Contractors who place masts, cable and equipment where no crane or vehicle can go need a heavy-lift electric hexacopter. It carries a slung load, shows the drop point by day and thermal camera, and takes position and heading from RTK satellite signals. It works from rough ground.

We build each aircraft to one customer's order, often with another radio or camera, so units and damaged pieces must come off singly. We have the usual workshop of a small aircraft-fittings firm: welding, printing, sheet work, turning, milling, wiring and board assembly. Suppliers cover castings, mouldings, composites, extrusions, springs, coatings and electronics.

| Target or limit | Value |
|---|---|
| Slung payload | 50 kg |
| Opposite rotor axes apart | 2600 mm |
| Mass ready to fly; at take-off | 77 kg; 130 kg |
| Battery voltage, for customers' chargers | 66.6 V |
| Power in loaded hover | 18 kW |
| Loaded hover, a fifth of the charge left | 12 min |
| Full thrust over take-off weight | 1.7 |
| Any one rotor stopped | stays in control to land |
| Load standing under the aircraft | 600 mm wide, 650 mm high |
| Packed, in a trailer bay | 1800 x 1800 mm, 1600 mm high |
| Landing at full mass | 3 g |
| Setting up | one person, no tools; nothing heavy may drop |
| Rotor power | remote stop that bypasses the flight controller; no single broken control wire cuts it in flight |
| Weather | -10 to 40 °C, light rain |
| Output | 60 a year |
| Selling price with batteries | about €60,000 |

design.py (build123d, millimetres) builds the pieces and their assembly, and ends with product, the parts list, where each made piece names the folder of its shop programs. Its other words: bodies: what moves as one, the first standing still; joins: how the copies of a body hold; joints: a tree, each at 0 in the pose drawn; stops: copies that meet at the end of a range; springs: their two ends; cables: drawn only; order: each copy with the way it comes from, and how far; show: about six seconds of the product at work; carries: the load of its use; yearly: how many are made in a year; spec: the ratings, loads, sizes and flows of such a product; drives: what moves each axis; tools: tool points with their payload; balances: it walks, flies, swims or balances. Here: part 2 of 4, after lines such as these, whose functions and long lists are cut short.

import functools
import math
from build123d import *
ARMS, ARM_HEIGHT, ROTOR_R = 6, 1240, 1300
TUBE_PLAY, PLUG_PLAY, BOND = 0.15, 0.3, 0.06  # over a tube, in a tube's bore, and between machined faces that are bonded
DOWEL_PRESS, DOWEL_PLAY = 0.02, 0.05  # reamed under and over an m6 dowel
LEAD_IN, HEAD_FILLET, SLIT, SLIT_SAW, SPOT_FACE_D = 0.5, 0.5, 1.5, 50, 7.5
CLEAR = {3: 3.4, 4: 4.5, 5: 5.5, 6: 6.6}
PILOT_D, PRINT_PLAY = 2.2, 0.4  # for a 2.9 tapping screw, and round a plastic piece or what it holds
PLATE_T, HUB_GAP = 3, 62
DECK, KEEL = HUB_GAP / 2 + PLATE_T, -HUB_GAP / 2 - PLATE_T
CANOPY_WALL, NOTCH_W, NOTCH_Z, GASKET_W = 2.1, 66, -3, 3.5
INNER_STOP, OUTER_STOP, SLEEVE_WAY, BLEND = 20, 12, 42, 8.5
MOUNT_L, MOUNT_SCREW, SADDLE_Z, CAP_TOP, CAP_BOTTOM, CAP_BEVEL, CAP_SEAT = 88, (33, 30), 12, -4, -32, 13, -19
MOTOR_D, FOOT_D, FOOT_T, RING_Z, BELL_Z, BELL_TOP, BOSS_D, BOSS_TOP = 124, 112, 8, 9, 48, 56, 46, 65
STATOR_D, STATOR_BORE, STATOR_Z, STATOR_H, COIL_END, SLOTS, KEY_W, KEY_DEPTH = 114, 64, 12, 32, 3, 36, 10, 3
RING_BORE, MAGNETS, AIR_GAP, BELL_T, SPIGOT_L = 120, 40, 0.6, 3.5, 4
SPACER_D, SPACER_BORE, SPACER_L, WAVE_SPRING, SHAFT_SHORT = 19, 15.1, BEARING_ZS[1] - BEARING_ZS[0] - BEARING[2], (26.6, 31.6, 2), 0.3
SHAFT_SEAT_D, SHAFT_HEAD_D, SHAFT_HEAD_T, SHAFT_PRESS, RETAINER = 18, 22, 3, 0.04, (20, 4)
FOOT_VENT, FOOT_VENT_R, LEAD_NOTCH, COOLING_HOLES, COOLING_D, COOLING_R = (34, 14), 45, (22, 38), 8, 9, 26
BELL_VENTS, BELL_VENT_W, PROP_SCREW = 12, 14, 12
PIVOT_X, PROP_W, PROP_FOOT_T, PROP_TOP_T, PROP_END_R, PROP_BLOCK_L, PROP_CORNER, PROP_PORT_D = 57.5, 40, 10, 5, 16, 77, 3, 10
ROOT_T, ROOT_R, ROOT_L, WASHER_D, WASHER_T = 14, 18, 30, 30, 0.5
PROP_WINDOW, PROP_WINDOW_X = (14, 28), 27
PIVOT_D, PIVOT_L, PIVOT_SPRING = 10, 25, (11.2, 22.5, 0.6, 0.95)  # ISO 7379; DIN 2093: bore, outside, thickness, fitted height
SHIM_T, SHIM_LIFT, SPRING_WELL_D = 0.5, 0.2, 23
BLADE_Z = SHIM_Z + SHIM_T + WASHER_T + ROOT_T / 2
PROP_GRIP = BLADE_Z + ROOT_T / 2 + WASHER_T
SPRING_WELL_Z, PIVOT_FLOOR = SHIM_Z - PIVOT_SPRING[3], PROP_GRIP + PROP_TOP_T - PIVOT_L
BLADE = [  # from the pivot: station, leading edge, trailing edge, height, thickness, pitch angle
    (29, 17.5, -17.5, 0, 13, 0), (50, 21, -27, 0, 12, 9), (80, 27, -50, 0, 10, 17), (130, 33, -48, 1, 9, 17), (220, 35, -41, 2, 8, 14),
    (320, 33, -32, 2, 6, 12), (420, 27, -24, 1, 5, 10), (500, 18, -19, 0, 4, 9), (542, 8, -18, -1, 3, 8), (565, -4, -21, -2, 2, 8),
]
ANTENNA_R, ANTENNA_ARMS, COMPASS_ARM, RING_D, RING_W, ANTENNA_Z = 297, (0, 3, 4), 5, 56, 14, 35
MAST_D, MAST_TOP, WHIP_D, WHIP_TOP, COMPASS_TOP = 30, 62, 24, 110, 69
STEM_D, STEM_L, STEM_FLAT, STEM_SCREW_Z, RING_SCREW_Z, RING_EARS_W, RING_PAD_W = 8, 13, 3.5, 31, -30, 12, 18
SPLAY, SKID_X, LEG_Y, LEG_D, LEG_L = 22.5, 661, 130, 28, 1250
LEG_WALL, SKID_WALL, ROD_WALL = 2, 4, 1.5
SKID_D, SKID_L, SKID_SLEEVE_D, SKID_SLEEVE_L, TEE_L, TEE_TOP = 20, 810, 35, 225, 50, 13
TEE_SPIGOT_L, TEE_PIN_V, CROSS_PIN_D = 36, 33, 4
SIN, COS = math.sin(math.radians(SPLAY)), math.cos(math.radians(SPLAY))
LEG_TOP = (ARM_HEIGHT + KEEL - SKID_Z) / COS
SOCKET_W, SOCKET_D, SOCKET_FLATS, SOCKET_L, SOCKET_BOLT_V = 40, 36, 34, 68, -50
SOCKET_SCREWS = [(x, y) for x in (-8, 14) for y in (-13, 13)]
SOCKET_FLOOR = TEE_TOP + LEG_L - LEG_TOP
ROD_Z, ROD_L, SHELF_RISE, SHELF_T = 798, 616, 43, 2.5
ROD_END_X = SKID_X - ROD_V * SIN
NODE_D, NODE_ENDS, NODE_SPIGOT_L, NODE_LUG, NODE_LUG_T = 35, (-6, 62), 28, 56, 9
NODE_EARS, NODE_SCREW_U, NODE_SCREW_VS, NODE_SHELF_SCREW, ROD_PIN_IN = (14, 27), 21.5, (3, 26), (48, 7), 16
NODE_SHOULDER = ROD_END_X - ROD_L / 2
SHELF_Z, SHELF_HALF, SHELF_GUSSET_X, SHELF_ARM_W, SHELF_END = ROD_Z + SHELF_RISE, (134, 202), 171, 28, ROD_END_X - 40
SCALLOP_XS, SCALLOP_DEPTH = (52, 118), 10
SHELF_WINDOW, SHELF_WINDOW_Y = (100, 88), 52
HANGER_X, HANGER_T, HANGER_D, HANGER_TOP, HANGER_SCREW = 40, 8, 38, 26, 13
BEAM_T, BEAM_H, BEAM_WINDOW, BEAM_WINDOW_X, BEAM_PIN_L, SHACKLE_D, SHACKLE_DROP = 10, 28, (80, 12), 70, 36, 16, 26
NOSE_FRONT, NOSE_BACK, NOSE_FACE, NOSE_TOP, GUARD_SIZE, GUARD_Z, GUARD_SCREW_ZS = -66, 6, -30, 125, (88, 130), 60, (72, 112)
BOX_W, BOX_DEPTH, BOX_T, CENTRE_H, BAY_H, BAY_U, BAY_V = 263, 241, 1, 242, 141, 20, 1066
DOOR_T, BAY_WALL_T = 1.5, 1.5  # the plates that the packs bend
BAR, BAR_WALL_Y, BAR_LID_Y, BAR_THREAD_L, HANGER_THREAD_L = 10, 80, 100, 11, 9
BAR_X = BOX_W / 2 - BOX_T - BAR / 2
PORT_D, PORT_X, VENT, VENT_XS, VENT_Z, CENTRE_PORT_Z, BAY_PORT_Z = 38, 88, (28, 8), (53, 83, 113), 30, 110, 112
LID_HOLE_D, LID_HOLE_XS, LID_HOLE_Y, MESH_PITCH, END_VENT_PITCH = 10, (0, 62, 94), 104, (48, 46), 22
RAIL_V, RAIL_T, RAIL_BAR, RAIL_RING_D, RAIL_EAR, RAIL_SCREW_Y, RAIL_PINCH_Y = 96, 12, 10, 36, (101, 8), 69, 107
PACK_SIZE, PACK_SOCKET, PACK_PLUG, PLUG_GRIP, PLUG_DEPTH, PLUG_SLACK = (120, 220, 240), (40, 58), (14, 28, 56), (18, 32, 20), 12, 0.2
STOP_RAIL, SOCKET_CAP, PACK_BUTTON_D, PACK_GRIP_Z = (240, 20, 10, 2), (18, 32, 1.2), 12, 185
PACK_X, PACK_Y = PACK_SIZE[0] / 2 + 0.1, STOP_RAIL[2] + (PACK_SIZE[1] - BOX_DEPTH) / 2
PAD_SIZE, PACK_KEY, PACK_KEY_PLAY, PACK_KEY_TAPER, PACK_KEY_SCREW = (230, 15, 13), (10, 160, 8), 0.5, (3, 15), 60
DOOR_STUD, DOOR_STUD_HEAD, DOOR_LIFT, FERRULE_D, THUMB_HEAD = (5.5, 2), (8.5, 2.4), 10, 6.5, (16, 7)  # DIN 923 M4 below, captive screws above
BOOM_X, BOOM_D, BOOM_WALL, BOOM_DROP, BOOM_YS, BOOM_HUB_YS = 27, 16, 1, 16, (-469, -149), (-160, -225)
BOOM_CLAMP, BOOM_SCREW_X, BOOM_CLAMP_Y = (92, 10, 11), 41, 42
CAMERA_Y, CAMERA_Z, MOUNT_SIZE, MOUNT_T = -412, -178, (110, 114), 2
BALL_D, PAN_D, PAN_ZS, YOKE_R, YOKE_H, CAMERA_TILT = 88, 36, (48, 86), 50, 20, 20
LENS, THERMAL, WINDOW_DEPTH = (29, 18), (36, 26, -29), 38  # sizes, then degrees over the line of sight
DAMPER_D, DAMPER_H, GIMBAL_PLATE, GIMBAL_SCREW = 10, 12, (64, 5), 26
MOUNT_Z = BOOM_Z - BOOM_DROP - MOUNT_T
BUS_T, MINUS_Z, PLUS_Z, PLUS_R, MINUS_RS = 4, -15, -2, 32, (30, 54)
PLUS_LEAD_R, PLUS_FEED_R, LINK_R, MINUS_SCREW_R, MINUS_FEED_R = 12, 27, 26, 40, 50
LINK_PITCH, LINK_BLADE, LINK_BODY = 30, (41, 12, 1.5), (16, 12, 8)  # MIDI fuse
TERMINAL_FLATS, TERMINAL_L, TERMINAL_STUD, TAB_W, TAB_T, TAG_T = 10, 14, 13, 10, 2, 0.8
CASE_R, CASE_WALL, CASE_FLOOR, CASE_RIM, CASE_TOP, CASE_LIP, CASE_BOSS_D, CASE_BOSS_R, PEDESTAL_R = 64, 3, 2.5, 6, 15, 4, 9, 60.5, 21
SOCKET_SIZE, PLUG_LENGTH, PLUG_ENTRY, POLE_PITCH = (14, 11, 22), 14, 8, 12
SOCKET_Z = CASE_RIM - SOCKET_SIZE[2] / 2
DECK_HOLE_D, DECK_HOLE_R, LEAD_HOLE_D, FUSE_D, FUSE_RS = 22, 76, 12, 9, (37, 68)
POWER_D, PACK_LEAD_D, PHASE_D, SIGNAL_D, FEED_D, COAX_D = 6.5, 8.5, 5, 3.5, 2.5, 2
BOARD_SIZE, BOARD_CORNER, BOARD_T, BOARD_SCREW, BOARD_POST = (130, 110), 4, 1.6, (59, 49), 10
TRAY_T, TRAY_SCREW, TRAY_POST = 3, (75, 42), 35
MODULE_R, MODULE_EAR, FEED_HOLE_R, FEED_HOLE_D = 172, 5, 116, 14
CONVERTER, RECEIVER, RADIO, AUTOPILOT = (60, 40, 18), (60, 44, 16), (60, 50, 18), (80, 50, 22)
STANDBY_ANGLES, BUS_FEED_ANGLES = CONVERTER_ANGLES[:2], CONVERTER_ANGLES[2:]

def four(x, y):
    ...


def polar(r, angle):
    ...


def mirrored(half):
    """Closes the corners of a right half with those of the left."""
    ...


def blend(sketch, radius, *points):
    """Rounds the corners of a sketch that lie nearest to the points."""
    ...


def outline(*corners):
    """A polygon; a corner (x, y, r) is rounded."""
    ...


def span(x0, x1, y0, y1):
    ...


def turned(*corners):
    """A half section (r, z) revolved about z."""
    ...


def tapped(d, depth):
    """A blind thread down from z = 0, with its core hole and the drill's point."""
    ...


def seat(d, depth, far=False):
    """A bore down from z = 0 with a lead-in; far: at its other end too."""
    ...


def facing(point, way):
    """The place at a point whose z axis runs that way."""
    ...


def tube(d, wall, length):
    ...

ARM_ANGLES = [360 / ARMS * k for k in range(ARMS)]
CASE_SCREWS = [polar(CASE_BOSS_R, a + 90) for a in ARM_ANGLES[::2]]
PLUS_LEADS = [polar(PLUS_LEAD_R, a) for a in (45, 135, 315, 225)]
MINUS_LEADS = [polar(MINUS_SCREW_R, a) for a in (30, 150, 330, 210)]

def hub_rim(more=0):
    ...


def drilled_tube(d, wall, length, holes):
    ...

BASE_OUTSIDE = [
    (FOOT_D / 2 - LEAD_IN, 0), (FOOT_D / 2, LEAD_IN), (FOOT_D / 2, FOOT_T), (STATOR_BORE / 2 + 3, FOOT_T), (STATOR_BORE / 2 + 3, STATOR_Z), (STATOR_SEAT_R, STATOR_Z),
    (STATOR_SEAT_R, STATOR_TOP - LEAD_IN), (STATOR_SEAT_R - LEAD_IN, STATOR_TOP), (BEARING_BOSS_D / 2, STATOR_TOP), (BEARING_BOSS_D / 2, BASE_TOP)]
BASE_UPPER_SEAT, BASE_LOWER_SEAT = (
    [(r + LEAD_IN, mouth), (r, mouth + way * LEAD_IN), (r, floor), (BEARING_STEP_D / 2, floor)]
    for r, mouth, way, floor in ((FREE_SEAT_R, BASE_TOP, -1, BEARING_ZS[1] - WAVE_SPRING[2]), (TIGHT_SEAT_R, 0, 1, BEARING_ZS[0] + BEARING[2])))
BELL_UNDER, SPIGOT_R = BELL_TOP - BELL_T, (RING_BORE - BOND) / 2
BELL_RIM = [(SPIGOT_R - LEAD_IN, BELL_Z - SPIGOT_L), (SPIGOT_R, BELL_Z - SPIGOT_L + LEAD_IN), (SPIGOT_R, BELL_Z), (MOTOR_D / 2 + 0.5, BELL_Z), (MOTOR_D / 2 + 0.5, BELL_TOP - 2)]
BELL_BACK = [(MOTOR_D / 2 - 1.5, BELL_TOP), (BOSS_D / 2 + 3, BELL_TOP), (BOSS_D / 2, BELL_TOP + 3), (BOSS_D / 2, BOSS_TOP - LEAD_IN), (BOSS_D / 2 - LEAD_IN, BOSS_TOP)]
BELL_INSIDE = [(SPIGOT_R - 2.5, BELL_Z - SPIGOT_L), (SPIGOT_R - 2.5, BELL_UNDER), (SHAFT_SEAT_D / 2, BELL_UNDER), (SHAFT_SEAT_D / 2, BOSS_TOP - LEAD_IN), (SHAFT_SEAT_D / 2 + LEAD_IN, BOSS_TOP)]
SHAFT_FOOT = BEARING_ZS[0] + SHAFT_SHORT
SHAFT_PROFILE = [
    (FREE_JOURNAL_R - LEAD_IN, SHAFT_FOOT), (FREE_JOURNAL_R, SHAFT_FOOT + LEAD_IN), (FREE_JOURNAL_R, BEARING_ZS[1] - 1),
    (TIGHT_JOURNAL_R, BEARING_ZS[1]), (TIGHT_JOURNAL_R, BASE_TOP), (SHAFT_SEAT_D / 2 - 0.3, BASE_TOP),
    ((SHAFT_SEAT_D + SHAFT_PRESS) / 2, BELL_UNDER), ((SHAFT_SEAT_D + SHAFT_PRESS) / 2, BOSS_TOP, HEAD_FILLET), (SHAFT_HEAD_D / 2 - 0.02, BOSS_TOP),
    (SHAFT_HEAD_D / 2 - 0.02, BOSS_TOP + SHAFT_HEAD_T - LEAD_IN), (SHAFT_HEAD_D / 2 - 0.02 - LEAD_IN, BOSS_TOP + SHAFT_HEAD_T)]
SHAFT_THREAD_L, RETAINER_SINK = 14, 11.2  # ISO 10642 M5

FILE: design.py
def make_motor_base():
    with BuildPart() as part:
        add(turned(*BASE_OUTSIDE, *BASE_UPPER_SEAT, *BASE_LOWER_SEAT[::-1]))
        with BuildSketch():
            with PolarLocations(FOOT_VENT_R, 3, -90, 270):
                SlotOverall(*FOOT_VENT, rotation=90)
            add(outline((-FOOT_D, -LEAD_NOTCH[0] / 2), (-LEAD_NOTCH[1], -LEAD_NOTCH[0] / 2, 4.5), (-LEAD_NOTCH[1], LEAD_NOTCH[0] / 2, 4.5), (-FOOT_D, LEAD_NOTCH[0] / 2)))
        extrude(amount=FOOT_T, mode=Mode.SUBTRACT)
        with BuildSketch(Plane.XY.offset(STATOR_Z)):
            with Locations((STATOR_BORE / 2, 0)):
                SlotCenterToCenter(2 * KEY_DEPTH, KEY_W + 0.2)
        extrude(amount=STATOR_H, mode=Mode.SUBTRACT)
        with PolarLocations(COOLING_R, COOLING_HOLES, 180 / COOLING_HOLES):
            Hole(COOLING_D / 2)
        with Locations(*four(*MOUNT_SCREW)):
            Hole(5 / 2)
    return part.part


def make_bell():
    """In 6061, which doesn't crack under the lasting hoop stress of the shaft's fit, 110 MPa. The fit only centres, and is still 0.025 tight at 80 C:
    thrust goes into the shaft's head, and torque straight to the propeller."""
    with BuildPart() as part:
        add(turned(*BELL_RIM, *BELL_BACK, *BELL_INSIDE[::-1]))
        with BuildSketch(Plane.XY.offset(BELL_UNDER)):
            with PolarLocations(MOTOR_D / 2, BELL_VENTS):
                Rectangle(BELL_VENT_W + 4, BELL_VENT_W)
        extrude(amount=-BELL_TOP, mode=Mode.SUBTRACT)
        with Locations(*four(PROP_SCREW, PROP_SCREW)):
            Hole(5 / 2, 2 * BOSS_TOP)
    return part.part


def make_motor_shaft():
    with BuildPart() as part:
        add(turned((0, SHAFT_PROFILE[0][1]), *SHAFT_PROFILE, (0, SHAFT_PROFILE[-1][1])))
        with Locations(facing((0, 0, SHAFT_FOOT), (0, 0, -1))):
            add(tapped(5, SHAFT_THREAD_L), mode=Mode.SUBTRACT)
    return part.part


def make_bearing_spacer():
    bore = SPACER_BORE / 2
    return turned((bore, 0), (SPACER_D / 2, 0), (SPACER_D / 2, SPACER_L), (bore + LEAD_IN, SPACER_L), (bore, SPACER_L - LEAD_IN))


def make_shaft_retainer():
    r, t = RETAINER[0] / 2, RETAINER[1]
    return turned((RETAINER_SINK / 2, 0), (CLEAR[5] / 2, (CLEAR[5] - RETAINER_SINK) / 2), (CLEAR[5] / 2, -t), (r, -t), (r, -LEAD_IN), (r - LEAD_IN, 0))


def make_stator():
    """36 wound teeth, a key in the bore, and a block for the three phase leads."""
    with BuildPart() as part:
        with BuildSketch(Plane.XY.offset(STATOR_Z)):
            Circle(STATOR_D / 2)
            with PolarLocations(STATOR_D / 2, SLOTS, 180 / SLOTS):
                Rectangle(STATOR_D / 4, 1.5, mode=Mode.SUBTRACT)
            Circle(STATOR_BORE / 2, mode=Mode.SUBTRACT)
            with Locations((STATOR_BORE / 2, 0)):
                Rectangle(2 * KEY_DEPTH, KEY_W)
        extrude(amount=STATOR_H)
        with BuildSketch(Plane.XY.offset(STATOR_Z - COIL_END)):
            with PolarLocations(STATOR_D / 2 - 8, SLOTS):
                Rectangle(12, 5.5)
        extrude(amount=STATOR_H + 2 * COIL_END)
        with Locations((-FOOT_VENT_R - 2, 0, 1)):
            Box(10, LEAD_NOTCH[0] - 2, STATOR_Z - 3, align=(Align.CENTER, Align.CENTER, Align.MIN))
    return part.part


def make_magnet_ring():
    with BuildPart() as part:
        with Locations((0, 0, RING_Z)):
            add(tube(MOTOR_D, (MOTOR_D - RING_BORE) / 2, BELL_Z - RING_Z))
        with BuildSketch(Plane.XY.offset(STATOR_Z - 0.5)):
            with PolarLocations(STATOR_D / 2 + AIR_GAP, MAGNETS):
                Rectangle(4, 7, align=(Align.MIN, Align.CENTER))
        extrude(amount=STATOR_H)
    return part.part


# ---------------------------------------------------------------- propeller


def prop_plate():
    """The plan that both clamp plates share."""
    with BuildSketch() as sketch:
        half = [(PROP_BLOCK_L / 2, PROP_W / 2), (PIVOT_X + PROP_END_R, PROP_END_R - 1, PROP_END_R)]
        add(outline(*mirrored([(x, -y, *r) for x, y, *r in half] + half[::-1])))
        with Locations((-PROP_WINDOW_X, 0), (PROP_WINDOW_X, 0)):
            RectangleRounded(*PROP_WINDOW, 4.5, mode=Mode.SUBTRACT)
        with Locations(*four(PROP_SCREW, PROP_SCREW)):
            Circle(CLEAR[5] / 2, mode=Mode.SUBTRACT)
    return sketch.sketch


def make_prop_hub():
    """Sits on the shaft's head; its block spaces the plates and stops the folded blades.
    Each blade swings on the ground shoulder of its screw, which is seated in both plates and takes the blade's 4.2 kN in double shear.
    The shoulder is tightened onto the floor of its seat with 8 N m and locked by a thin nut, so neither loads the blade. A disc spring in a well
    presses the blade up between its washers with 360 N, the way that thrust does: 1.6 N m of friction, and 1.3 after 0.15 of wear."""
    with BuildPart() as part:
        extrude(prop_plate(), amount=PROP_FOOT_T)
        with BuildSketch():
            RectangleRounded(PROP_BLOCK_L, PROP_W, PROP_CORNER)
            add(prop_plate(), mode=Mode.INTERSECT)
        extrude(amount=PROP_GRIP)
        with Locations(Rot(180, 0, 0)):
            add(seat(SHAFT_HEAD_D, PROP_GRIP), mode=Mode.SUBTRACT)
        with Locations((-PIVOT_X, 0, SPRING_WELL_Z), (PIVOT_X, 0, SPRING_WELL_Z)):
            Cylinder(SPRING_WELL_D / 2, PROP_FOOT_T, align=(Align.CENTER, Align.CENTER, Align.MIN), mode=Mode.SUBTRACT)
            add(seat(PIVOT_D, SPRING_WELL_Z - PIVOT_FLOOR), mode=Mode.SUBTRACT)
            Hole(8 / 2)
        with Locations(facing((0, 0, BLADE_Z), (0, 1, 0))):
            Hole(PROP_PORT_D / 2)
    return part.part


def make_prop_top():
    with BuildPart() as part:
        with BuildSketch():
            add(prop_plate())
            Circle(SHAFT_HEAD_D / 2 - 3, mode=Mode.SUBTRACT)
        extrude(amount=PROP_TOP_T)
        with Locations((-PIVOT_X, 0, PROP_TOP_T), (PIVOT_X, 0, PROP_TOP_T)):
            add(seat(PIVOT_D, PROP_TOP_T), mode=Mode.SUBTRACT)
    return part.part


def make_blade_shim():
    """Spreads the disc spring's force over the lower washer. Its straight edge lies against the hub's block, so it doesn't turn on the spring,
    and its rim lands on the hub if the blade is pressed down."""
    r, reach = WASHER_D / 2, PIVOT_X - PROP_BLOCK_L / 2 - 0.2
    with BuildPart() as part:
        with BuildSketch():
            Circle(r)
            add(outline((0, r), (-reach, r, 1), (-reach, -r, 1), (0, -r)))
            Circle((PIVOT_D + 0.3) / 2, mode=Mode.SUBTRACT)
        extrude(amount=SHIM_T)
    return part.part


def aerofoil(x, lead, trail, z, thickness, pitch):
    """A cambered section with its nose toward +y; nearly square at the root, where it has no pitch."""
    chord, foil = (lead - trail) / math.cos(math.radians(pitch)), min(pitch / 8, 1)
    points = []
    for k in range(20):
        c, s = (math.copysign(abs(round(v, 9)) ** (0.45 + 0.55 * foil), v) for v in polar(1, 18 * k))
        y, height = chord / 2 * c, thickness / 2 * s * (1 + 0.55 * foil * c) + 0.035 * foil * chord * (s * s - 0.5)
        points.append(Vector(0, y, height).rotate(Axis.X, pitch) + Vector(x, (lead + trail) / 2, z))
    return Face(Wire([Edge.make_spline(points, periodic=True, parameters=list(range(21)))]))


@functools.cache
def make_blade():
    """For an anticlockwise rotor, about its pivot."""
    sections = [aerofoil(*row) for row in BLADE]
    with BuildPart() as part:
        with BuildSketch():
            Circle(ROOT_R)
            add(span(0, ROOT_L, -ROOT_R, ROOT_R))
        extrude(amount=ROOT_T / 2, both=True)
        fillet(part.edges().filter_by(Plane.XY).filter_by_position(Axis.X, -ROOT_R - 1, ROOT_L - 1), 2.5)
        loft(sections[:3])
        loft(sections[2:])
        Hole((PIVOT_D + DOWEL_PLAY) / 2)
    return part.part


def make_clockwise_blade():
    with BuildPart() as part:
        add(make_blade())
        mirror(about=Plane.XZ, mode=Mode.REPLACE)
    return part.part


# ---------------------------------------------------------------- landing gear

LEG_PLUG_D, ROD_PLUG_D = (LEG_D - 2 * wall - PLUG_PLAY for wall in (LEG_WALL, ROD_WALL))
LEG_HOLES = [(TEE_PIN_V - TEE_TOP, CROSS_PIN_D + 0.2, (-1, 1)), (LEG_TOP + SOCKET_BOLT_V - TEE_TOP, CLEAR[5], (-1, 1))]
SKID_HOLES = [(SKID_L / 2 + s * LEG_Y, CROSS_PIN_D + 0.2, (-1, 1)) for s in (-1, 1)]
ROD_HOLES = [(z, CROSS_PIN_D + 0.2, (-1, 1)) for z in (ROD_PIN_IN, ROD_L / 2, ROD_L - ROD_PIN_IN)]
UPRIGHT = Rot(0, SPLAY, 0)  # level and plumb, as a piece on a leg sees them


def spigot(d, length):
    """A plug for a tube, up from z = 0."""
    r = d / 2
    return turned((0, 0), (r, 0), (r, length - LEAD_IN), (r - LEAD_IN, length), (0, length))


def make_leg():
    return drilled_tube(LEG_D, LEG_WALL, LEG_L, LEG_HOLES)


def make_skid():
    return drilled_tube(SKID_D, SKID_WALL, SKID_L, SKID_HOLES)


def make_cross_rod():
    return drilled_tube(LEG_D, ROD_WALL, ROD_L, ROD_HOLES)


def make_skid_sleeve():
    return tube(SKID_SLEEVE_D, (SKID_SLEEVE_D - SKID_D) / 2, SKID_SLEEVE_L)


def make_leg_socket():
    """Along the leg, from where its axis meets the hub. The leg stands on its floor and is held by a cross bolt, so it can be drawn out."""
    with BuildPart() as part:
        with BuildSketch(Plane.XY.offset(SOCKET_FLOOR)):
            RectangleRounded(SOCKET_W, SOCKET_W, 5)
        extrude(amount=SOCKET_W)
        with BuildSketch(Plane.XY.offset(SOCKET_FLOOR)):
            Circle(SOCKET_D / 2)
            Rectangle(SOCKET_FLATS, SOCKET_W, mode=Mode.INTERSECT)
        extrude(amount=-SOCKET_L - SOCKET_FLOOR)
        split(bisect_by=Plane(UPRIGHT), keep=Keep.BOTTOM)
        with Locations(facing((0, 0, -SOCKET_L), (0, 0, -1))):
            add(seat(LEG_D + TUBE_PLAY, SOCKET_L + SOCKET_FLOOR), mode=Mode.SUBTRACT)
        with Locations(facing((0, 0, SOCKET_BOLT_V), (1, 0, 0))):
            Hole(CLEAR[5] / 2)
        with Locations(*[UPRIGHT * Pos(x, y) for x, y in SOCKET_SCREWS]):
            add(tapped(6, 11), mode=Mode.SUBTRACT)
    return part.part


def make_skid_tee():
    with BuildPart() as part:
        with BuildSketch(Plane.XZ):
            Circle(LEG_D / 2)
            add(span(-LEG_D / 2, LEG_D / 2, 0, TEE_TOP + 1))
            add(span(-LEG_D, LEG_D, TEE_TOP, LEG_D), mode=Mode.SUBTRACT)
        extrude(amount=TEE_L / 2, both=True)
        with Locations((0, 0, TEE_TOP)):
            add(spigot(LEG_PLUG_D, TEE_SPIGOT_L))
        with Locations(facing((0, TEE_L / 2, 0), (0, 1, 0))):
            add(seat(SKID_D + TUBE_PLAY, TEE_L, far=True), mode=Mode.SUBTRACT)
        with Locations(*[facing((0, 0, v), (1, 0, 0)) for v in (0, TEE_PIN_V)]):
            Hole((CROSS_PIN_D - DOWEL_PRESS) / 2)
    return part.part


def make_rack_node():
    """Pinches a leg, plugs into a cross rod and carries an arm of the shelf. Along the leg, from the rod's axis."""
    r, half, (ear_w, ear_reach), (low, high) = NODE_D / 2, LEG_D / 2, NODE_EARS, NODE_ENDS
    under = SHELF_RISE - NODE_LUG_T
    with BuildPart() as part:
        with BuildSketch(Plane.XY.offset(low)) as ring:
            Circle(r)
            add(span(-2 * NODE_D, 0, -half, half))
            add(outline((0, -ear_w / 2), (ear_reach, -ear_w / 2, 2), (ear_reach, ear_w / 2, 2), (0, ear_w / 2)))
            blend(ring, BLEND, (-half + 3, -half), (-half + 3, half))
            blend(ring, BLEND, (r - 1, -ear_w / 2), (r - 1, ear_w / 2))
        extrude(amount=high - low)
        with BuildSketch(Plane(UPRIGHT * Plane.XZ.location)):
            add(outline(
                (0, -half), (-NODE_SHOULDER, -half), (-NODE_SHOULDER, (NODE_SHOULDER * COS - r) / SIN, 4.1), (-(r + under * SIN) / COS, under, 4.1), (-NODE_LUG, under, 1),
                (-NODE_LUG, SHELF_RISE, 1), (NODE_D, SHELF_RISE), (NODE_D, 3 * NODE_D), (-4 * NODE_D, 3 * NODE_D), (-4 * NODE_D, -2 * NODE_D), (0, -2 * NODE_D)))
        extrude(amount=NODE_D, both=True, mode=Mode.SUBTRACT)
        with Locations(UPRIGHT * facing((-NODE_SHOULDER, 0, 0), (-1, 0, 0))):
            add(spigot(ROD_PLUG_D, NODE_SPIGOT_L))
        with Locations(facing((0, 0, low), (0, 0, -1))):
            add(seat(LEG_D + TUBE_PLAY, high - low), mode=Mode.SUBTRACT)
        with Locations(UPRIGHT * facing((-NODE_SHOULDER - ROD_PIN_IN, 0, 0), (0, 1, 0))):
            Hole((CROSS_PIN_D - DOWEL_PRESS) / 2)
        with Locations(*[UPRIGHT * Pos(-NODE_SHELF_SCREW[0], s * NODE_SHELF_SCREW[1], SHELF_RISE) for s in (-1, 1)]):
            Hole(4 / 2, NODE_LUG_T)
        with Locations(*[facing((NODE_SCREW_U, 0, v), (0, -1, 0)) for v in NODE_SCREW_VS]):
            Hole(4 / 2)
            Cylinder(CLEAR[4] / 2, NODE_D, align=(Align.CENTER, Align.CENTER, Align.MIN), mode=Mode.SUBTRACT)
            with Locations((0, 0, ear_w / 2)):
                Cylinder(SPOT_FACE_D / 2, NODE_D, align=(Align.CENTER, Align.CENTER, Align.MIN), mode=Mode.SUBTRACT)
        with Locations((r, 0, 0)):
            Box(NODE_D, SLIT, 4 * NODE_D, mode=Mode.SUBTRACT)
    return part.part


# ---------------------------------------------------------------- rack and battery boxes

SHELF_SCREWS = four(ROD_END_X - NODE_SHELF_SCREW[0], LEG_Y - NODE_SHELF_SCREW[1]) + four(ROD_END_X - NODE_SHELF_SCREW[0], LEG_Y + NODE_SHELF_SCREW[1])
HANGER_SCREWS = [(s * HANGER_X, y) for s in (-1, 1) for y in (HANGER_SCREW - LEG_Y, LEG_Y - HANGER_SCREW, LEG_Y + HANGER_SCREW)]
HANGER_SINK = 6.8  # ISO 10642 M3
REAR_HANGER_THREADS = [facing((s * HANGER_SCREW, SHELF_RISE, 0), (0, 1, 0)) for s in (-1, 1)]
FRONT_HANGER_THREADS = [REAR_HANGER_THREADS[1], *[facing((NOSE_FACE, z, 0), (-1, 0, 0)) for z in GUARD_SCREW_ZS]]


def make_shelf():
    """The centre box's floor, with an arm to each leg."""
    (x, y), arm = SHELF_HALF, SHELF_ARM_W / 2
    corner = [(x, 2 * LEG_Y - y, 10), (SHELF_GUSSET_X, LEG_Y - arm, 10), (SHELF_END, LEG_Y - arm, 3), (SHELF_END, LEG_Y + arm, 3), (SHELF_GUSSET_X, LEG_Y + arm, 10), (x, y, 5)]
    near, far = SCALLOP_XS
    corner += [(far, y, 5), (far - SCALLOP_DEPTH, y - SCALLOP_DEPTH, 10), (near + SCALLOP_DEPTH, y - SCALLOP_DEPTH, 10), (near, y, 5)]
    with BuildPart() as part:
        with BuildSketch():
            add(outline(*mirrored([(a, -b, r) for a, b, r in corner[::-1]] + corner)))
            with Locations(*four(PACK_SIZE[0] / 2, SHELF_WINDOW_Y)):
                RectangleRounded(*SHELF_WINDOW, 10, mode=Mode.SUBTRACT)
            with Locations(*[(s * HANGER_X, (NOSE_FRONT + NOSE_BACK) / 2 - LEG_Y) for s in (-1, 1)]):
                Rectangle(HANGER_T + 0.4, NOSE_BACK - NOSE_FRONT + 4, mode=Mode.SUBTRACT)
            for places, d in ((SHELF_SCREWS, CLEAR[4]), (four(BAR_X, BAR_LID_Y), CLEAR[3])):
                with Locations(*places):
                    Circle(d / 2, mode=Mode.SUBTRACT)
        extrude(amount=SHELF_T)
        with Locations(*[(*p, SHELF_T) for p in HANGER_SCREWS]):
            CounterSinkHole(CLEAR[3] / 2, HANGER_SINK / 2, counter_sink_angle=90)
    return part.part


def hanger(top, screws):
    """An eye on a cross rod that props the shelf. It lies flat: x runs aft and y up."""
    r = HANGER_D / 2
    with BuildPart() as part:
        with BuildSketch():
            Circle(r)
            add(outline((r, 0), (HANGER_TOP, SHELF_RISE - 12, 3), (HANGER_TOP, SHELF_RISE, 1), *top, (-r, 0)))
        extrude(amount=HANGER_T / 2, both=True)
        with Locations((0, 0, HANGER_T / 2)):
            add(seat(LEG_D + TUBE_PLAY, HANGER_T, far=True), mode=Mode.SUBTRACT)
        with Locations(*screws):
            add(tapped(3, HANGER_THREAD_L), mode=Mode.SUBTRACT)
    return part.part


def make_rear_hanger():
    return hanger([(-HANGER_TOP, SHELF_RISE, 1), (-HANGER_TOP, SHELF_RISE - 12, 3)], REAR_HANGER_THREADS)


def make_front_hanger():
    """Its nose rises through the shelf and carries the guard."""
    nose = [(NOSE_BACK, SHELF_RISE, 1.6), (NOSE_BACK, GUARD_Z, 10), (NOSE_FACE + 13, NOSE_TOP, 2), (NOSE_FACE, NOSE_TOP, 1), (NOSE_FACE, GUARD_Z - 5, 4.1), (NOSE_FRONT, SHELF_RISE + 6, 1), (NOSE_FRONT, SHELF_RISE - 5, 3), (-HANGER_TOP, SHELF_RISE - 20, 10)]
    return hanger(nose, FRONT_HANGER_THREADS)


def make_payload_beam():
    """Pinned on the middle of both cross rods; the load's shackle or release hook hangs in its eye, under the centre of mass. It lies flat like a hanger."""
    r, half, lug = HANGER_D / 2, BEAM_H / 2, SHACKLE_DROP + SHACKLE_D
    with BuildPart() as part:
        with BuildSketch() as plan:
            add(outline(*mirrored([(SHACKLE_D, -lug, SHACKLE_D), (BEAM_WINDOW_X, -half, 20), (LEG_Y, -half), (LEG_Y, half)])))
            with GridLocations(2 * LEG_Y, 0, 2, 1):
                Circle(r)
            blend(plan, BLEND, *four(LEG_Y - math.sqrt(r * r - half * half), half))
            with GridLocations(2 * BEAM_WINDOW_X, 0, 2, 1):
                SlotOverall(*BEAM_WINDOW, mode=Mode.SUBTRACT)
        extrude(amount=BEAM_T / 2, both=True)
        for x, y, d in ((-LEG_Y, 0, LEG_D + TUBE_PLAY), (LEG_Y, 0, LEG_D + TUBE_PLAY), (0, -SHACKLE_DROP, SHACKLE_D)):
            with Locations((x, y, BEAM_T / 2)):
                add(seat(d, BEAM_T, far=True), mode=Mode.SUBTRACT)
        with Locations(*[facing((s * (LEG_Y + r), 0, 0), (s, 0, 0)) for s in (-1, 1)]):
            Hole((CROSS_PIN_D - DOWEL_PRESS) / 2, LEG_Y + r - BEAM_WINDOW_X)
    return part.part


def make_front_guard():
    with BuildPart() as part:
        with BuildSketch():
            RectangleRounded(*GUARD_SIZE, 2, align=(Align.CENTER, Align.MIN))
            with Locations(*[(s * HANGER_X, z - GUARD_Z) for s in (-1, 1) for z in GUARD_SCREW_ZS]):
                Circle(CLEAR[3] / 2, mode=Mode.SUBTRACT)
        extrude(amount=BOX_T)
    return part.part


def make_corner_bar():
    with BuildPart() as part:
        Box(BAR, BOX_DEPTH, BAR)
        for side in (-1, 1):
            with Locations(facing((0, side * BAR_WALL_Y, 0), (1, 0, 0)), (0, side * BAR_LID_Y, 0)):
                Hole(3 / 2)
            with Locations(facing((0, side * BOX_DEPTH / 2, 0), (0, side, 0))):
                add(tapped(4, BAR_THREAD_L), mode=Mode.SUBTRACT)
    return part.part


def panel(x0, x1, y0, y1, holes, vents=(), turn=0, notches=(), thickness=BOX_T):
    """A box plate. holes: (diameter, places); vents: the places of slots; notches: those of the studs that its lower edge hooks over."""
    half = (DOOR_STUD[0] + 0.3) / 2
    with BuildPart() as part:
        with BuildSketch() as sketch:
            add(span(x0, x1, y0, y1))
            fillet(sketch.vertices(), 1)
            for d, places in holes:
                with Locations(*places):
                    Circle(d / 2, mode=Mode.SUBTRACT)
            if vents:
                with Locations(*vents):
                    RectangleRounded(*VENT, 2, rotation=turn, mode=Mode.SUBTRACT)
            for x, y in notches:
                with Locations((x, 0)):
                    add(outline(*mirrored([(half + 1.5, y0 - 0.5), (half, y0 + 1), (half, y + half, half - 0.1)])), mode=Mode.SUBTRACT)
        extrude(amount=thickness)
    return part.part


def bar_places(height):
    return [(s * BAR_X, z) for s in (-1, 1) for z in (BAR / 2, height - BAR / 2)]


def wall_screws(height):
    return [(z, s * BAR_WALL_Y) for z in (BAR / 2, height - BAR / 2) for s in (-1, 1)]


def mesh(middle=0):
    """Five staggered rows of ports."""
    return [(middle + MESH_PITCH[0] * (k - (4 - row % 2) / 2), MESH_PITCH[1] * (row - 2)) for row in range(5) for k in range(5 - row % 2)]


CHEEK_VENTS, DOOR_VENTS = ([(s * x, z) for s in (-1, 1) for x in VENT_XS] for z in (VENT_Z, BAY_H / 2))
BAY_PORT_X = BAY_H / 2 - PACK_SOCKET[0]

CENTRE_PORTS = [(-PORT_X, CENTRE_PORT_Z), (PORT_X, CENTRE_PORT_Z)]
BAY_PORTS = [(-PORT_X, BAY_PORT_Z), (0, VENT_Z), (PORT_X, BAY_PORT_Z)]


def cheek(low, height, lid, ports):
    return panel(-BOX_W / 2, BOX_W / 2, low, height + lid, [(CLEAR[4], bar_places(height)), (PORT_D, ports)], CHEEK_VENTS, 90)


def door(low, height, lid, ports):
    """A box's rear cheek: it hooks over two studs, and two captive screws draw it onto the packs. A finger reaches each pack's button through a port."""
    corners = bar_places(height)
    return panel(-BOX_W / 2, BOX_W / 2, low, height + lid, [(FERRULE_D, corners[1::2]), (PORT_D, ports)], DOOR_VENTS, 90, corners[::2], DOOR_T)


def make_centre_cheek():
    return cheek(0, CENTRE_H, BOX_T, CENTRE_PORTS)


def make_centre_door():
    return door(0, CENTRE_H, BOX_T, [(s * PACK_SIZE[0] / 2, PACK_SIZE[2] / 2) for s in (-1, 1)])


def make_centre_wall():
    return panel(0, CENTRE_H, -BOX_DEPTH / 2, BOX_DEPTH / 2, [(CLEAR[3], wall_screws(CENTRE_H)), (PORT_D, mesh(CENTRE_H / 2))])


def make_centre_lid():
    small = [*{p for x in LID_HOLE_XS for p in four(x, LID_HOLE_Y)}, (0, -PACK_SOCKET[1]), (0, PACK_SOCKET[1])]
    ports = four(PACK_SIZE[0] / 2 + PACK_SOCKET[0], PACK_SOCKET[1])
    return panel(-BOX_W / 2, BOX_W / 2, -BOX_DEPTH / 2, BOX_DEPTH / 2, [(CLEAR[3], four(BAR_X, BAR_LID_Y) + four(PACK_X, PACK_KEY_SCREW)), (LID_HOLE_D, small), (PORT_D, ports)])


def make_bay_cheek():
    return cheek(-BAY_WALL_T, BAY_H, BAY_WALL_T, BAY_PORTS)


def make_bay_door():
    return door(-BAY_WALL_T, BAY_H, BAY_WALL_T, [(0, BAY_H / 2)])


def make_bay_wall():
    holes = [(CLEAR[3], four(BAR_X, BAR_LID_Y)), (CLEAR[4], four(RAIL_V, RAIL_SCREW_Y)), (PORT_D, mesh())]
    return panel(-BOX_W / 2, BOX_W / 2, -BOX_DEPTH / 2, BOX_DEPTH / 2, holes, thickness=BAY_WALL_T)


def make_bay_end():
    ports = [(x, s * y) for x, y in ((BAY_PORT_X, PACK_SOCKET[1]), (BAY_PORT_Z, PORT_X)) for s in (-1, 1)]
    vents = [(BAY_PORT_Z, k * END_VENT_PITCH) for k in range(-2, 3)] + [(BAY_PORT_X, s * (PORT_X + k * END_VENT_PITCH)) for s in (-1, 1) for k in (0, 1)]
    key_screws = [(BAY_H / 2, s * PACK_KEY_SCREW) for s in (-1, 1)]
    return panel(0, BAY_H, -BOX_DEPTH / 2, BOX_DEPTH / 2, [(CLEAR[3], wall_screws(BAY_H) + key_screws), (PORT_D, ports)], vents)


def make_bay_rail():
    """Pinches both legs of a side and carries the box that lies on them."""
    (ear_y, ear_t), r = RAIL_EAR, RAIL_RING_D / 2
    tangent_x, tangent_y = polar(r, math.degrees(math.acos(r / BAY_U)))
    with BuildPart() as part:
        with BuildSketch() as plan:
            for s in (-1, 1):
                with Locations((0, s * LEG_Y)):
                    Circle(r)
                add(outline((BAY_U, 0), (BAY_U, s * LEG_Y), (tangent_x, s * (LEG_Y + tangent_y)), (-ear_t, s * LEG_Y), (-ear_t, s * ear_y, 1), (BAY_U - RAIL_BAR, s * ear_y, 4.1), (BAY_U - RAIL_BAR, 0)))
                blend(plan, 4.1, (-ear_t, s * (LEG_Y - r + 2)))
        extrude(amount=RAIL_T / 2, both=True)
        for s in (-1, 1):
            with Locations((0, s * LEG_Y, RAIL_T / 2)):
                add(seat(LEG_D + TUBE_PLAY, RAIL_T, far=True), mode=Mode.SUBTRACT)
            with Locations(facing((0, s * RAIL_PINCH_Y, 0), (-1, 0, 0))):
                Hole(4 / 2)
                Cylinder(CLEAR[4] / 2, ear_t, align=(Align.CENTER, Align.CENTER, Align.MIN), mode=Mode.SUBTRACT)
            with Locations(facing((0, s * RAIL_SCREW_Y, 0), (1, 0, 0))):
                Hole(4 / 2)
            with Locations((0, s * (LEG_Y - SLIT_SAW / 2), 0)):
                Box(SLIT, SLIT_SAW, RAIL_T, mode=Mode.SUBTRACT)
    return part.part


def make_stop_rail():
    """A channel whose back, at z = 0, is bonded along the upper or lower edge of a cheek or door, from corner screw to corner screw.
    A pack lies against the flanges of the front two, and meets those of the door after 1 mm. At 3 g it has moved less than 2.2, and its plug has room for 4."""
    length, width, depth, wall = STOP_RAIL
    with BuildPart() as part:
        with BuildSketch(Plane.YZ):
            add(span(-width / 2, width / 2, 0, depth))
            add(span(wall - width / 2, width / 2 - wall, wall, depth), mode=Mode.SUBTRACT)
        extrude(amount=length / 2, both=True)
    return part.part


def make_foam_pad():
    """Soft closed-cell foam, 30 kPa at a quarter, in each rail of a door. The shut door squeezes it by 4, less what the rails give:
    100 N on each centre pack and 200 on a side pack, which weighs 74."""
    with BuildPart() as part:
        Box(*PAD_SIZE, align=(Align.CENTER, Align.CENTER, Align.MIN))
    return part.part


def pack_key(headroom):
    """Hangs from z = 0 into the groove in a pack's top, and guides the pack with play. Its end toward the door is tapered."""
    (width, length, entry), (rise, run) = PACK_KEY, PACK_KEY_TAPER
    end, low = length / 2, -headroom - entry
    with BuildPart() as part:
        with BuildSketch():
            add(outline(*mirrored([(width / 2, -end), (width / 2, end - run), (width / 2 - rise, end)])))
        extrude(amount=low)
        with BuildSketch(Plane.YZ):
            add(outline((end - run, low), (end, low), (end, low + rise)))
        extrude(amount=width, both=True, mode=Mode.SUBTRACT)
        with GridLocations(0, 2 * PACK_KEY_SCREW, 1, 2):
            Hole(PILOT_D / 2, 10)
    return part.part


def make_centre_key():
    return pack_key(CENTRE_H - PACK_SIZE[2])


def make_bay_key():
    return pack_key(BOX_W - 2 * BOX_T - PACK_SIZE[2])


def pack_nose(over):
    """The section in which a pack's socket meets its plug or cap, so much over size; its two bevelled corners key it."""
    x, y = ((size + over) / 2 for size in PACK_PLUG[:2])
    bevel = 3 + over * (1 - math.sqrt(0.5))
    return outline(*mirrored([(x - bevel, -y), (x, bevel - y), (x, y)]))


def make_battery():
    """Stands on z = 0, with a grip and the on button in its back. Of the two keyed sockets in its top, the one under the box's port takes the plug
    and the other its cap. The groove in its top is shut at the back, so it goes in one way only."""
    width, length, height = PACK_SIZE
    half = (PACK_KEY[0] + PACK_KEY_PLAY) / 2
    with BuildPart() as part:
        Box(*PACK_SIZE, align=(Align.CENTER, Align.CENTER, Align.MIN))
        fillet(part.edges().filter_by(Axis.Z), 3)
        with BuildSketch(Plane.XY.offset(height)):
            with Locations(*[(s * PACK_SOCKET[0], PACK_SOCKET[1]) for s in (-1, 1)]):
                add(pack_nose(PLUG_SLACK))
        extrude(amount=-PLUG_DEPTH, mode=Mode.SUBTRACT)
        with Locations((0, length / 2, PACK_GRIP_Z)):
            Box(80, 40, 25, mode=Mode.SUBTRACT)
        with Locations(facing((0, length / 2, height / 2), (0, 1, 0))):
            add(turned((0, 0), (0, -0.5), (PACK_BUTTON_D / 2, -0.5), (PACK_BUTTON_D / 2, -2), (PACK_BUTTON_D / 2 + 1, -2), (PACK_BUTTON_D / 2 + 2, 0)), mode=Mode.SUBTRACT)
        with BuildSketch(Plane.XY.offset(height)):
            add(span(-half, half, -length / 2, PACK_KEY[1] / 2 + 5))
        extrude(amount=-PACK_KEY[2] - PACK_KEY_PLAY, mode=Mode.SUBTRACT)
    return part.part


def make_battery_plug():
    """Its ribbed grip stands outside the box. The seal round its nose is drawn as the socket squeezes it."""
    width, length, height = PLUG_GRIP
    with BuildPart() as part:
        with BuildSketch():
            add(pack_nose(0))
        extrude(amount=PACK_PLUG[2] - height)
        with BuildSketch(Plane.XY.offset(PLUG_DEPTH)):
            add(pack_nose(PLUG_SLACK + 0.04))
        extrude(amount=-PLUG_DEPTH / 2)
        with BuildSketch(Plane.XY.offset(PACK_PLUG[2] - height)):
            RectangleRounded(width, length, 4)
        extrude(amount=height)
        with BuildSketch(Plane.XZ):
            with Locations((0, PACK_PLUG[2] - height / 2)):
                with GridLocations(width, height / 4, 2, 3):
                    Circle(1.5)
        extrude(amount=length, both=True, mode=Mode.SUBTRACT)
    return part.part


def make_socket_cap():
    """Seals a pack's spare socket: its skirt is squeezed 0.2 a side, and its lid lies on the pack's top, at z = 0, with a tab to pull it by."""
    width, length, thickness = SOCKET_CAP
    with BuildPart() as part:
        with BuildSketch():
            RectangleRounded(width, length, 2)
            with Locations((0, length / 2)):
                Circle(width / 3)
        extrude(amount=thickness)
        with BuildSketch():
            add(pack_nose(PLUG_SLACK + 0.4))
            add(pack_nose(-2.4), mode=Mode.SUBTRACT)
        extrude(amount=-PLUG_DEPTH / 2)
    return part.part


# ---------------------------------------------------------------- camera

BOOM_L = BOOM_YS[1] - BOOM_YS[0]
GIMBAL_TOP = MOUNT_Z - DAMPER_H - CAMERA_Z
YOKE_T, YOKE_HUB_D, BALL_FLAT, ROLL_YS = 4, 30, 41, (48, 58, 72)
WINDOWS = [Rot(-CAMERA_TILT - rise, 0, 0) * facing((0, -WINDOW_DEPTH, 0), (0, -1, 0)) for rise in (LENS[1], THERMAL[2])]


def make_boom():
    return tube(BOOM_D, BOOM_WALL, BOOM_L)


def make_boom_clamp():
    """Its two screws hold it on a plate and pinch the booms."""
    width, thickness, belly = BOOM_CLAMP
    with BuildPart() as part:
        with BuildSketch(Plane.XZ):
            add(outline(*mirrored([(BOOM_X - 16, 0, 4.1), (BOOM_X - 8, -belly, 4), (width / 2, -belly, 3), (width / 2, BOOM_DROP, 1)])))
        extrude(amount=thickness / 2, both=True)
        for s in (-1, 1):
            with Locations(facing((s * BOOM_X, thickness / 2, 0), (0, 1, 0))):
                add(seat(BOOM_D + TUBE_PLAY, thickness, far=True), mode=Mode.SUBTRACT)
            with Locations((s * BOOM_SCREW_X, 0, 0)):
                Hole(3 / 2)
                Cylinder(CLEAR[3] / 2, BOOM_DROP, align=(Align.CENTER, Align.CENTER, Align.MIN), mode=Mode.SUBTRACT)
            with Locations((s * (BOOM_X + SLIT_SAW / 2), 0, 0)):
                Box(SLIT_SAW, thickness, SLIT, mode=Mode.SUBTRACT)
    return part.part


def make_camera_plate():
    with BuildPart() as part:
        with BuildSketch():
            RectangleRounded(*MOUNT_SIZE, 4)
            Circle(FEED_HOLE_D, mode=Mode.SUBTRACT)
            with Locations(*four(BOOM_SCREW_X, BOOM_CLAMP_Y), *four(GIMBAL_SCREW, GIMBAL_SCREW)):
                Circle(CLEAR[3] / 2, mode=Mode.SUBTRACT)
        extrude(amount=MOUNT_T)
    return part.part


def make_gimbal_base():
    """The gimbal's pieces lie about the middle of its head."""
    with BuildPart() as part:
        with BuildSketch(Plane.XY.offset(GIMBAL_TOP)):
            RectangleRounded(GIMBAL_PLATE[0], GIMBAL_PLATE[0], 6)
            with Locations(*four(GIMBAL_SCREW, GIMBAL_SCREW)):
                Circle(3 / 2, mode=Mode.SUBTRACT)
        extrude(amount=-GIMBAL_PLATE[1])
        add(turned((0, PAN_ZS[1] - 8), (5, PAN_ZS[1] - 8), (5, PAN_ZS[1]), (PAN_D / 2, PAN_ZS[1]), (PAN_D / 2, GIMBAL_TOP), (0, GIMBAL_TOP)))
        with Locations((0, 0, GIMBAL_TOP)):
            Box(12, 8, 8)
    return part.part


def make_pan_arm():
    (low, high), (_, near, far) = PAN_ZS, ROLL_YS
    with BuildPart() as part:
        add(turned((0, low), (PAN_D / 2, low, 3), (PAN_D / 2, high - 0.1), (5.03, high - 0.1), (5.03, high - 8.1), (0, high - 8.1)))
        with BuildSketch(Plane.YZ):
            add(outline((10, low + 4), (near + 2, low + 4, 16), (near + 2, 0), (far - 2, 0), (far - 2, low + 16, 26), (10, low + 16)))
        extrude(amount=YOKE_H / 2, both=True)
        with Locations(facing((0, near, 0), (0, 1, 0))):
            add(turned((0, -6), (4, -6), (4, 0), (PAN_D / 2, 0), (PAN_D / 2, far - near, 3), (0, far - near)))
    return part.part


def make_roll_yoke():
    back, near, _ = ROLL_YS
    with BuildPart() as part:
        with BuildSketch():
            Circle(YOKE_R)
            Circle(YOKE_R - YOKE_T, mode=Mode.SUBTRACT)
            add(span(-BALL_D, BALL_D, -BALL_D, 0), mode=Mode.SUBTRACT)
        extrude(amount=YOKE_H / 2, both=True)
        with Locations(facing((0, back - 1, 0), (0, 1, 0))):
            add(turned((0, 0), (PAN_D / 2, 0), (PAN_D / 2, near - back + 0.9), (4.03, near - back + 0.9), (4.03, near - back - 5.1), (0, near - back - 5.1)))
        for side, d in ((-1, YOKE_HUB_D), (1, YOKE_H + 2)):
            with Locations(facing((side * (BALL_FLAT + 0.1), 0, 0), (side, 0, 0))):
                add(turned((0, -6), (4, -6), (4, 0), (d / 2, 0), (d / 2, YOKE_R + 1 - BALL_FLAT, 2), (0, YOKE_R + 1 - BALL_FLAT)))
    return part.part


def window_shapes():
    with BuildSketch() as lens:
        Circle(LENS[0] / 2)
    with BuildSketch() as thermal:
        RectangleRounded(THERMAL[1], THERMAL[0], 11)
    return [(place * shape.sketch) for place, shape in zip(WINDOWS, (lens, thermal))]


def make_camera_head():
    with BuildPart() as part:
        Sphere(BALL_D / 2, rotation=(0, 90, 0))
        Box(2 * BALL_FLAT, BALL_D, BALL_D, mode=Mode.INTERSECT)
        for side in (-1, 1):
            with Locations(facing((side * BALL_FLAT, 0, 0), (side, 0, 0))):
                Hole(4.03, 6)
        for window in window_shapes():
            extrude(window, amount=BALL_D / 4, mode=Mode.SUBTRACT)
    return part.part


def make_camera_window(which):
    with BuildPart() as part:
        extrude(window_shapes()[which], amount=1.5)
    return part.part


def make_antenna(tip_d, top):
    """A mast with the helix or compass on top. Its lead leaves through the stem, whose flat faces +y."""
    shoulder, top, r = MAST_TOP - ANTENNA_Z, top - ANTENNA_Z, (STEM_D - DOWEL_PLAY) / 2
    with BuildPart() as part:
        add(turned((0, -STEM_L), (r - LEAD_IN, -STEM_L), (r, LEAD_IN - STEM_L), (r, 0), (MAST_D / 2, 0, 2), (MAST_D / 2, shoulder - 1), (tip_d / 2, shoulder + 2), (tip_d / 2, top, 2), (0, top)))
        with BuildSketch():
            add(span(-r, r, STEM_FLAT, STEM_D))
        extrude(amount=-STEM_L, mode=Mode.SUBTRACT)
    return part.part


# ---------------------------------------------------------------- electrics

LINK_SCREWS = [polar(LINK_R, a) for a in ARM_ANGLES]
TAB_SCREWS = [polar(MINUS_SCREW_R, a) for a in ARM_ANGLES]
PLUS_FEEDS, MINUS_FEEDS = ([polar(r, a) for a in BUS_FEED_ANGLES] for r in (PLUS_FEED_R, MINUS_FEED_R))
RETURN_SCREWS = [(0, -MINUS_SCREW_R), (0, MINUS_SCREW_R)]
CASE_FOOT, CASE_OUTSIDE, LID_SEAT = KEEL + PLATE_T, CASE_R + CASE_WALL, CASE_RIM + 3


def copper_bar(inner, outer, leads, fixings, arms, feeds):
    """A disc or ring with holes for the packs' terminals and the case's screws, and threads for the arms and the gimbal's converter."""
    with BuildPart() as part:
        with BuildSketch():
            Circle(outer)
            if inner:
                Circle(inner, mode=Mode.SUBTRACT)
        extrude(amount=BUS_T)
        for places, d in ((leads, CLEAR[6]), (fixings, CLEAR[3]), (arms, 5), (feeds, 3)):
            with Locations(*places):
                Hole(d / 2)
    return part.part


def make_busbar():
    """Plus."""
    return copper_bar(0, PLUS_R, PLUS_LEADS, [(0, 0)], LINK_SCREWS, PLUS_FEEDS)


def make_return_bar():
    """Minus."""
    return copper_bar(*MINUS_RS, MINUS_LEADS, RETURN_SCREWS, TAB_SCREWS, MINUS_FEEDS)


def radial(r, z, angles):
    """Places on the case's wall, facing outward."""
    return [facing((*polar(r, a), z), (*polar(1, a), 0)) for a in angles]


def make_bus_case():
    """Carries the minus ring on its floor and the plus disc on a pedestal. Its wall holds the arms' sockets and cradles the converter's fuse;
    its hexagonal holes keep the packs' terminals from turning, and the grommets in the plate below shut it off from the weather."""
    under = MINUS_Z - CASE_FLOOR
    with BuildPart() as part:
        add(turned((0, PLUS_Z), (0, under), (CASE_R, under), (CASE_R, CASE_FOOT), (CASE_OUTSIDE, CASE_FOOT), (CASE_OUTSIDE, CASE_RIM), (CASE_R, CASE_RIM), (CASE_R, MINUS_Z), (PEDESTAL_R, MINUS_Z), (PEDESTAL_R, PLUS_Z)))
        for places, low, high in ((CASE_SCREWS, CASE_FOOT, CASE_RIM), (RETURN_SCREWS, under - 8, MINUS_Z)):
            with BuildSketch(Plane.XY.offset(low)):
                with Locations(*places):
                    Circle(CASE_BOSS_D / 2)
            extrude(amount=high - low)
        with Locations(*[(x, y, z) for x, y in CASE_SCREWS for z in (CASE_FOOT, CASE_RIM)]):
            Cylinder(PILOT_D / 2, 2 * 12, mode=Mode.SUBTRACT)
        for places, d in (([(0, 0), *RETURN_SCREWS], PILOT_D), (TAB_SCREWS, 6), (MINUS_FEEDS, 4)):
            with Locations(*places):
                Hole(d / 2)
        with BuildSketch():
            with Locations(*PLUS_LEADS, *MINUS_LEADS):
                RegularPolygon((TERMINAL_FLATS + PRINT_PLAY) / 2, 6, major_radius=False)
        extrude(amount=CASE_FOOT, mode=Mode.SUBTRACT)
        with BuildSketch(Plane.XY.offset(CASE_RIM)):
            with PolarLocations(CASE_OUTSIDE, ARMS):
                Rectangle(3 * CASE_WALL, SOCKET_SIZE[1] + PRINT_PLAY)
        extrude(amount=-SOCKET_SIZE[2], mode=Mode.SUBTRACT)
        for z, d in ((CASE_RIM, FUSE_D), (MINUS_Z + BUS_T + FEED_D / 2, FEED_D)):
            with Locations(*radial(CASE_OUTSIDE, z, BUS_FEED_ANGLES)):
                Cylinder((d + PRINT_PLAY) / 2, 3 * CASE_WALL, mode=Mode.SUBTRACT)
    return part.part


def make_bus_lid():
    """Shuts the case, with a lip that hangs over its rim, and holds the sockets and the converter's fuse down."""
    lip, edge, roof = CASE_OUTSIDE + PRINT_PLAY, CASE_OUTSIDE + 2, CASE_TOP - 2
    with BuildPart() as part:
        add(turned((0, CASE_TOP), (0, roof), (CASE_R, roof), (CASE_R, CASE_RIM), (lip, CASE_RIM), (lip, CASE_RIM - CASE_LIP), (edge, CASE_RIM - CASE_LIP), (edge, CASE_TOP, 3)))
        with BuildSketch(Plane.XY.offset(CASE_RIM)):
            with Locations(*CASE_SCREWS):
                Circle(CASE_BOSS_D / 2)
        extrude(amount=roof - CASE_RIM)
        with Locations(*[(x, y, CASE_TOP) for x, y in CASE_SCREWS]):
            CounterBoreHole(CLEAR[3] / 2, 6.5 / 2, CASE_TOP - LID_SEAT)
        with BuildSketch(Plane.XY.offset(CASE_RIM)):
            for count, start, width in ((ARMS, 0, SOCKET_SIZE[1]), (len(BUS_FEED_ANGLES), BUS_FEED_ANGLES[0], FUSE_D)):
                with PolarLocations(CASE_OUTSIDE, count, start):
                    Rectangle(3 * CASE_WALL, width + PRINT_PLAY)
        extrude(amount=-CASE_LIP, mode=Mode.SUBTRACT)
        with Locations(*radial(CASE_OUTSIDE, CASE_RIM, BUS_FEED_ANGLES)):
            Cylinder((FUSE_D + PRINT_PLAY) / 2, 3 * CASE_WALL, mode=Mode.SUBTRACT)
    return part.part


def make_lead_terminal():
    """Crimped on a pack's lead. Its hexagon bears under a bar, at z = 0."""
    with BuildPart() as part:
        add(turned((0, -TERMINAL_L), (PACK_LEAD_D / 2, -TERMINAL_L), (PACK_LEAD_D / 2, 0), (3, 0), (3, TERMINAL_STUD - 0.6), (2.4, TERMINAL_STUD), (0, TERMINAL_STUD)))
        with BuildSketch():
            RegularPolygon(TERMINAL_FLATS / 2, 6, major_radius=False)
        extrude(amount=-3)
    return part.part


def make_arm_fuse():
    """A bolt-down link; its blade lies on z = 0."""
    with BuildPart() as part:
        with Locations((0, 0, LINK_BLADE[2] / 2)):
            Box(*LINK_BLADE)
            Box(*LINK_BODY)
        with GridLocations(LINK_PITCH, 0, 2, 1):
            Hole(CLEAR[5] / 2)
    return part.part


def make_fuse():
    """An in-line holder, from the hub's axis outward; its tag is screwed onto the plus bar."""
    with BuildPart() as part:
        with BuildSketch(Plane.YZ.offset(FUSE_RS[0])):
            with Locations((0, CASE_RIM)):
                Circle(FUSE_D / 2)
        extrude(amount=FUSE_RS[1] - FUSE_RS[0])
        with BuildSketch(Plane.XY.offset(PLUS_Z + BUS_T)):
            add(outline((PLUS_FEED_R - 3, -3, 2), (FUSE_RS[0] + 2, -2), (FUSE_RS[0] + 2, 2), (PLUS_FEED_R - 3, 3, 2)))
            with Locations((PLUS_FEED_R, 0)):
                Circle(3.2 / 2, mode=Mode.SUBTRACT)
        extrude(amount=TAG_T)
    return part.part


def plug_nose(play):
    """The section in which an arm's plug and socket meet: round below and flat above, which keys it."""
    width, height = SOCKET_SIZE[1] - 2 - play, SOCKET_SIZE[2] - 2 - play
    with BuildSketch() as sketch:
        SlotOverall(height, width, rotation=90)
        add(span(-width, width, height / 2 - 1.5, height), mode=Mode.SUBTRACT)
    return sketch.sketch


def make_arm_socket():
    """From the hub's axis outward. Its long tab is screwed onto the minus ring, and the arm's fuse onto its short one."""
    length, width, height = SOCKET_SIZE
    with BuildPart() as part:
        with Locations((CASE_R, 0, SOCKET_Z)):
            Box(*SOCKET_SIZE, align=(Align.MIN, Align.CENTER, Align.CENTER))
        with BuildSketch(Plane((CASE_R + length, 0, SOCKET_Z), (0, 1, 0), (1, 0, 0))):
            add(plug_nose(0))
        extrude(amount=-PLUG_ENTRY, mode=Mode.SUBTRACT)
        for r, z, thickness, hole in ((MINUS_SCREW_R, MINUS_Z + BUS_T, TAB_T, CLEAR[5]), (LINK_R + LINK_PITCH, PLUS_Z, BUS_T, 5)):
            with BuildSketch(Plane.XY.offset(z)):
                add(span(r - 6, CASE_R, -TAB_W / 2, TAB_W / 2))
                with Locations((r, 0)):
                    Circle(hole / 2, mode=Mode.SUBTRACT)
            extrude(amount=thickness)
    return part.part


def make_arm_plug():
    """Slim enough to be drawn through the pod's bush and past the posts of the cable guides, with its leads on."""
    _, width, height = SOCKET_SIZE
    with BuildPart() as part:
        with BuildSketch(Plane.YZ):
            SlotOverall(height, width, rotation=90)
        extrude(amount=PLUG_LENGTH)
        with BuildSketch(Plane.YZ):
            add(plug_nose(0.1))
        extrude(amount=-PLUG_ENTRY)
    return part.part


def make_grommet(hole, bore):
    """For a plate that lies from z = 0 up."""
    r, lip = hole / 2, 1.2
    return turned((bore / 2, -lip), (r + lip, -lip), (r + lip, 0), (r, 0), (r, PLATE_T), (r + lip, PLATE_T), (r + lip, PLATE_T + lip), (bore / 2, PLATE_T + lip))


def make_gasket():
    """Lies round the upper plate's rim; the canopy's skirt squeezes it 30%. It keeps rain off the deck, which breathes through the grommets."""
    with BuildPart() as part:
        with BuildSketch():
            add(hub_rim(GASKET_W))
            add(hub_rim(), mode=Mode.SUBTRACT)
        extrude(amount=PLATE_T)
    return part.part


def make_hub_board():
    with BuildPart() as part:
        with BuildSketch():
            RectangleRounded(*BOARD_SIZE, BOARD_CORNER)
            with Locations(*four(*BOARD_SCREW)):
                Circle(3.2 / 2, mode=Mode.SUBTRACT)
        extrude(amount=BOARD_T)
    return part.part


AUTOPILOT_SCREWS = [(s * (AUTOPILOT[0] / 2 + MODULE_EAR), 0) for s in (-1, 1)]


def make_tray():
    """A cross on four dampers, which leaves the board's sockets free."""
    (x, y), (pad_x, pad_y) = TRAY_SCREW, (AUTOPILOT[0] / 2 + 2 * MODULE_EAR, AUTOPILOT[1] / 2)
    with BuildPart() as part:
        with BuildSketch():
            quarter = [(pad_x, pad_y - 8, 4), (x + 10, y - 3, 6), (x + 2, y + 10, 6), (pad_x - 12, pad_y + 2, 4)]
            add(outline(*mirrored([(a, -b, r) for a, b, r in quarter[::-1]] + quarter)))
            with Locations(*four(*TRAY_SCREW)):
                Circle(CLEAR[3] / 2, mode=Mode.SUBTRACT)
        extrude(amount=TRAY_T)
        with Locations(*AUTOPILOT_SCREWS):
            Hole(3 / 2)
    return part.part


def make_module(length, width, height):
    """A cased unit with two ears, and its sockets along the side toward -y."""
    with BuildPart() as part:
        with BuildSketch():
            RectangleRounded(length, width, 3)
        extrude(amount=height)
        with BuildSketch():
            RectangleRounded(length + 4 * MODULE_EAR, 2 * MODULE_EAR, 2)
            with GridLocations(length + 2 * MODULE_EAR, 0, 2, 1):
                Circle(CLEAR[3] / 2, mode=Mode.SUBTRACT)
        extrude(amount=2)
        with Locations((0, -width / 2, height / 2)):
            with GridLocations(length / 4, 0, 4, 1):
                Box(length / 5, 6, 8)
    return part.part
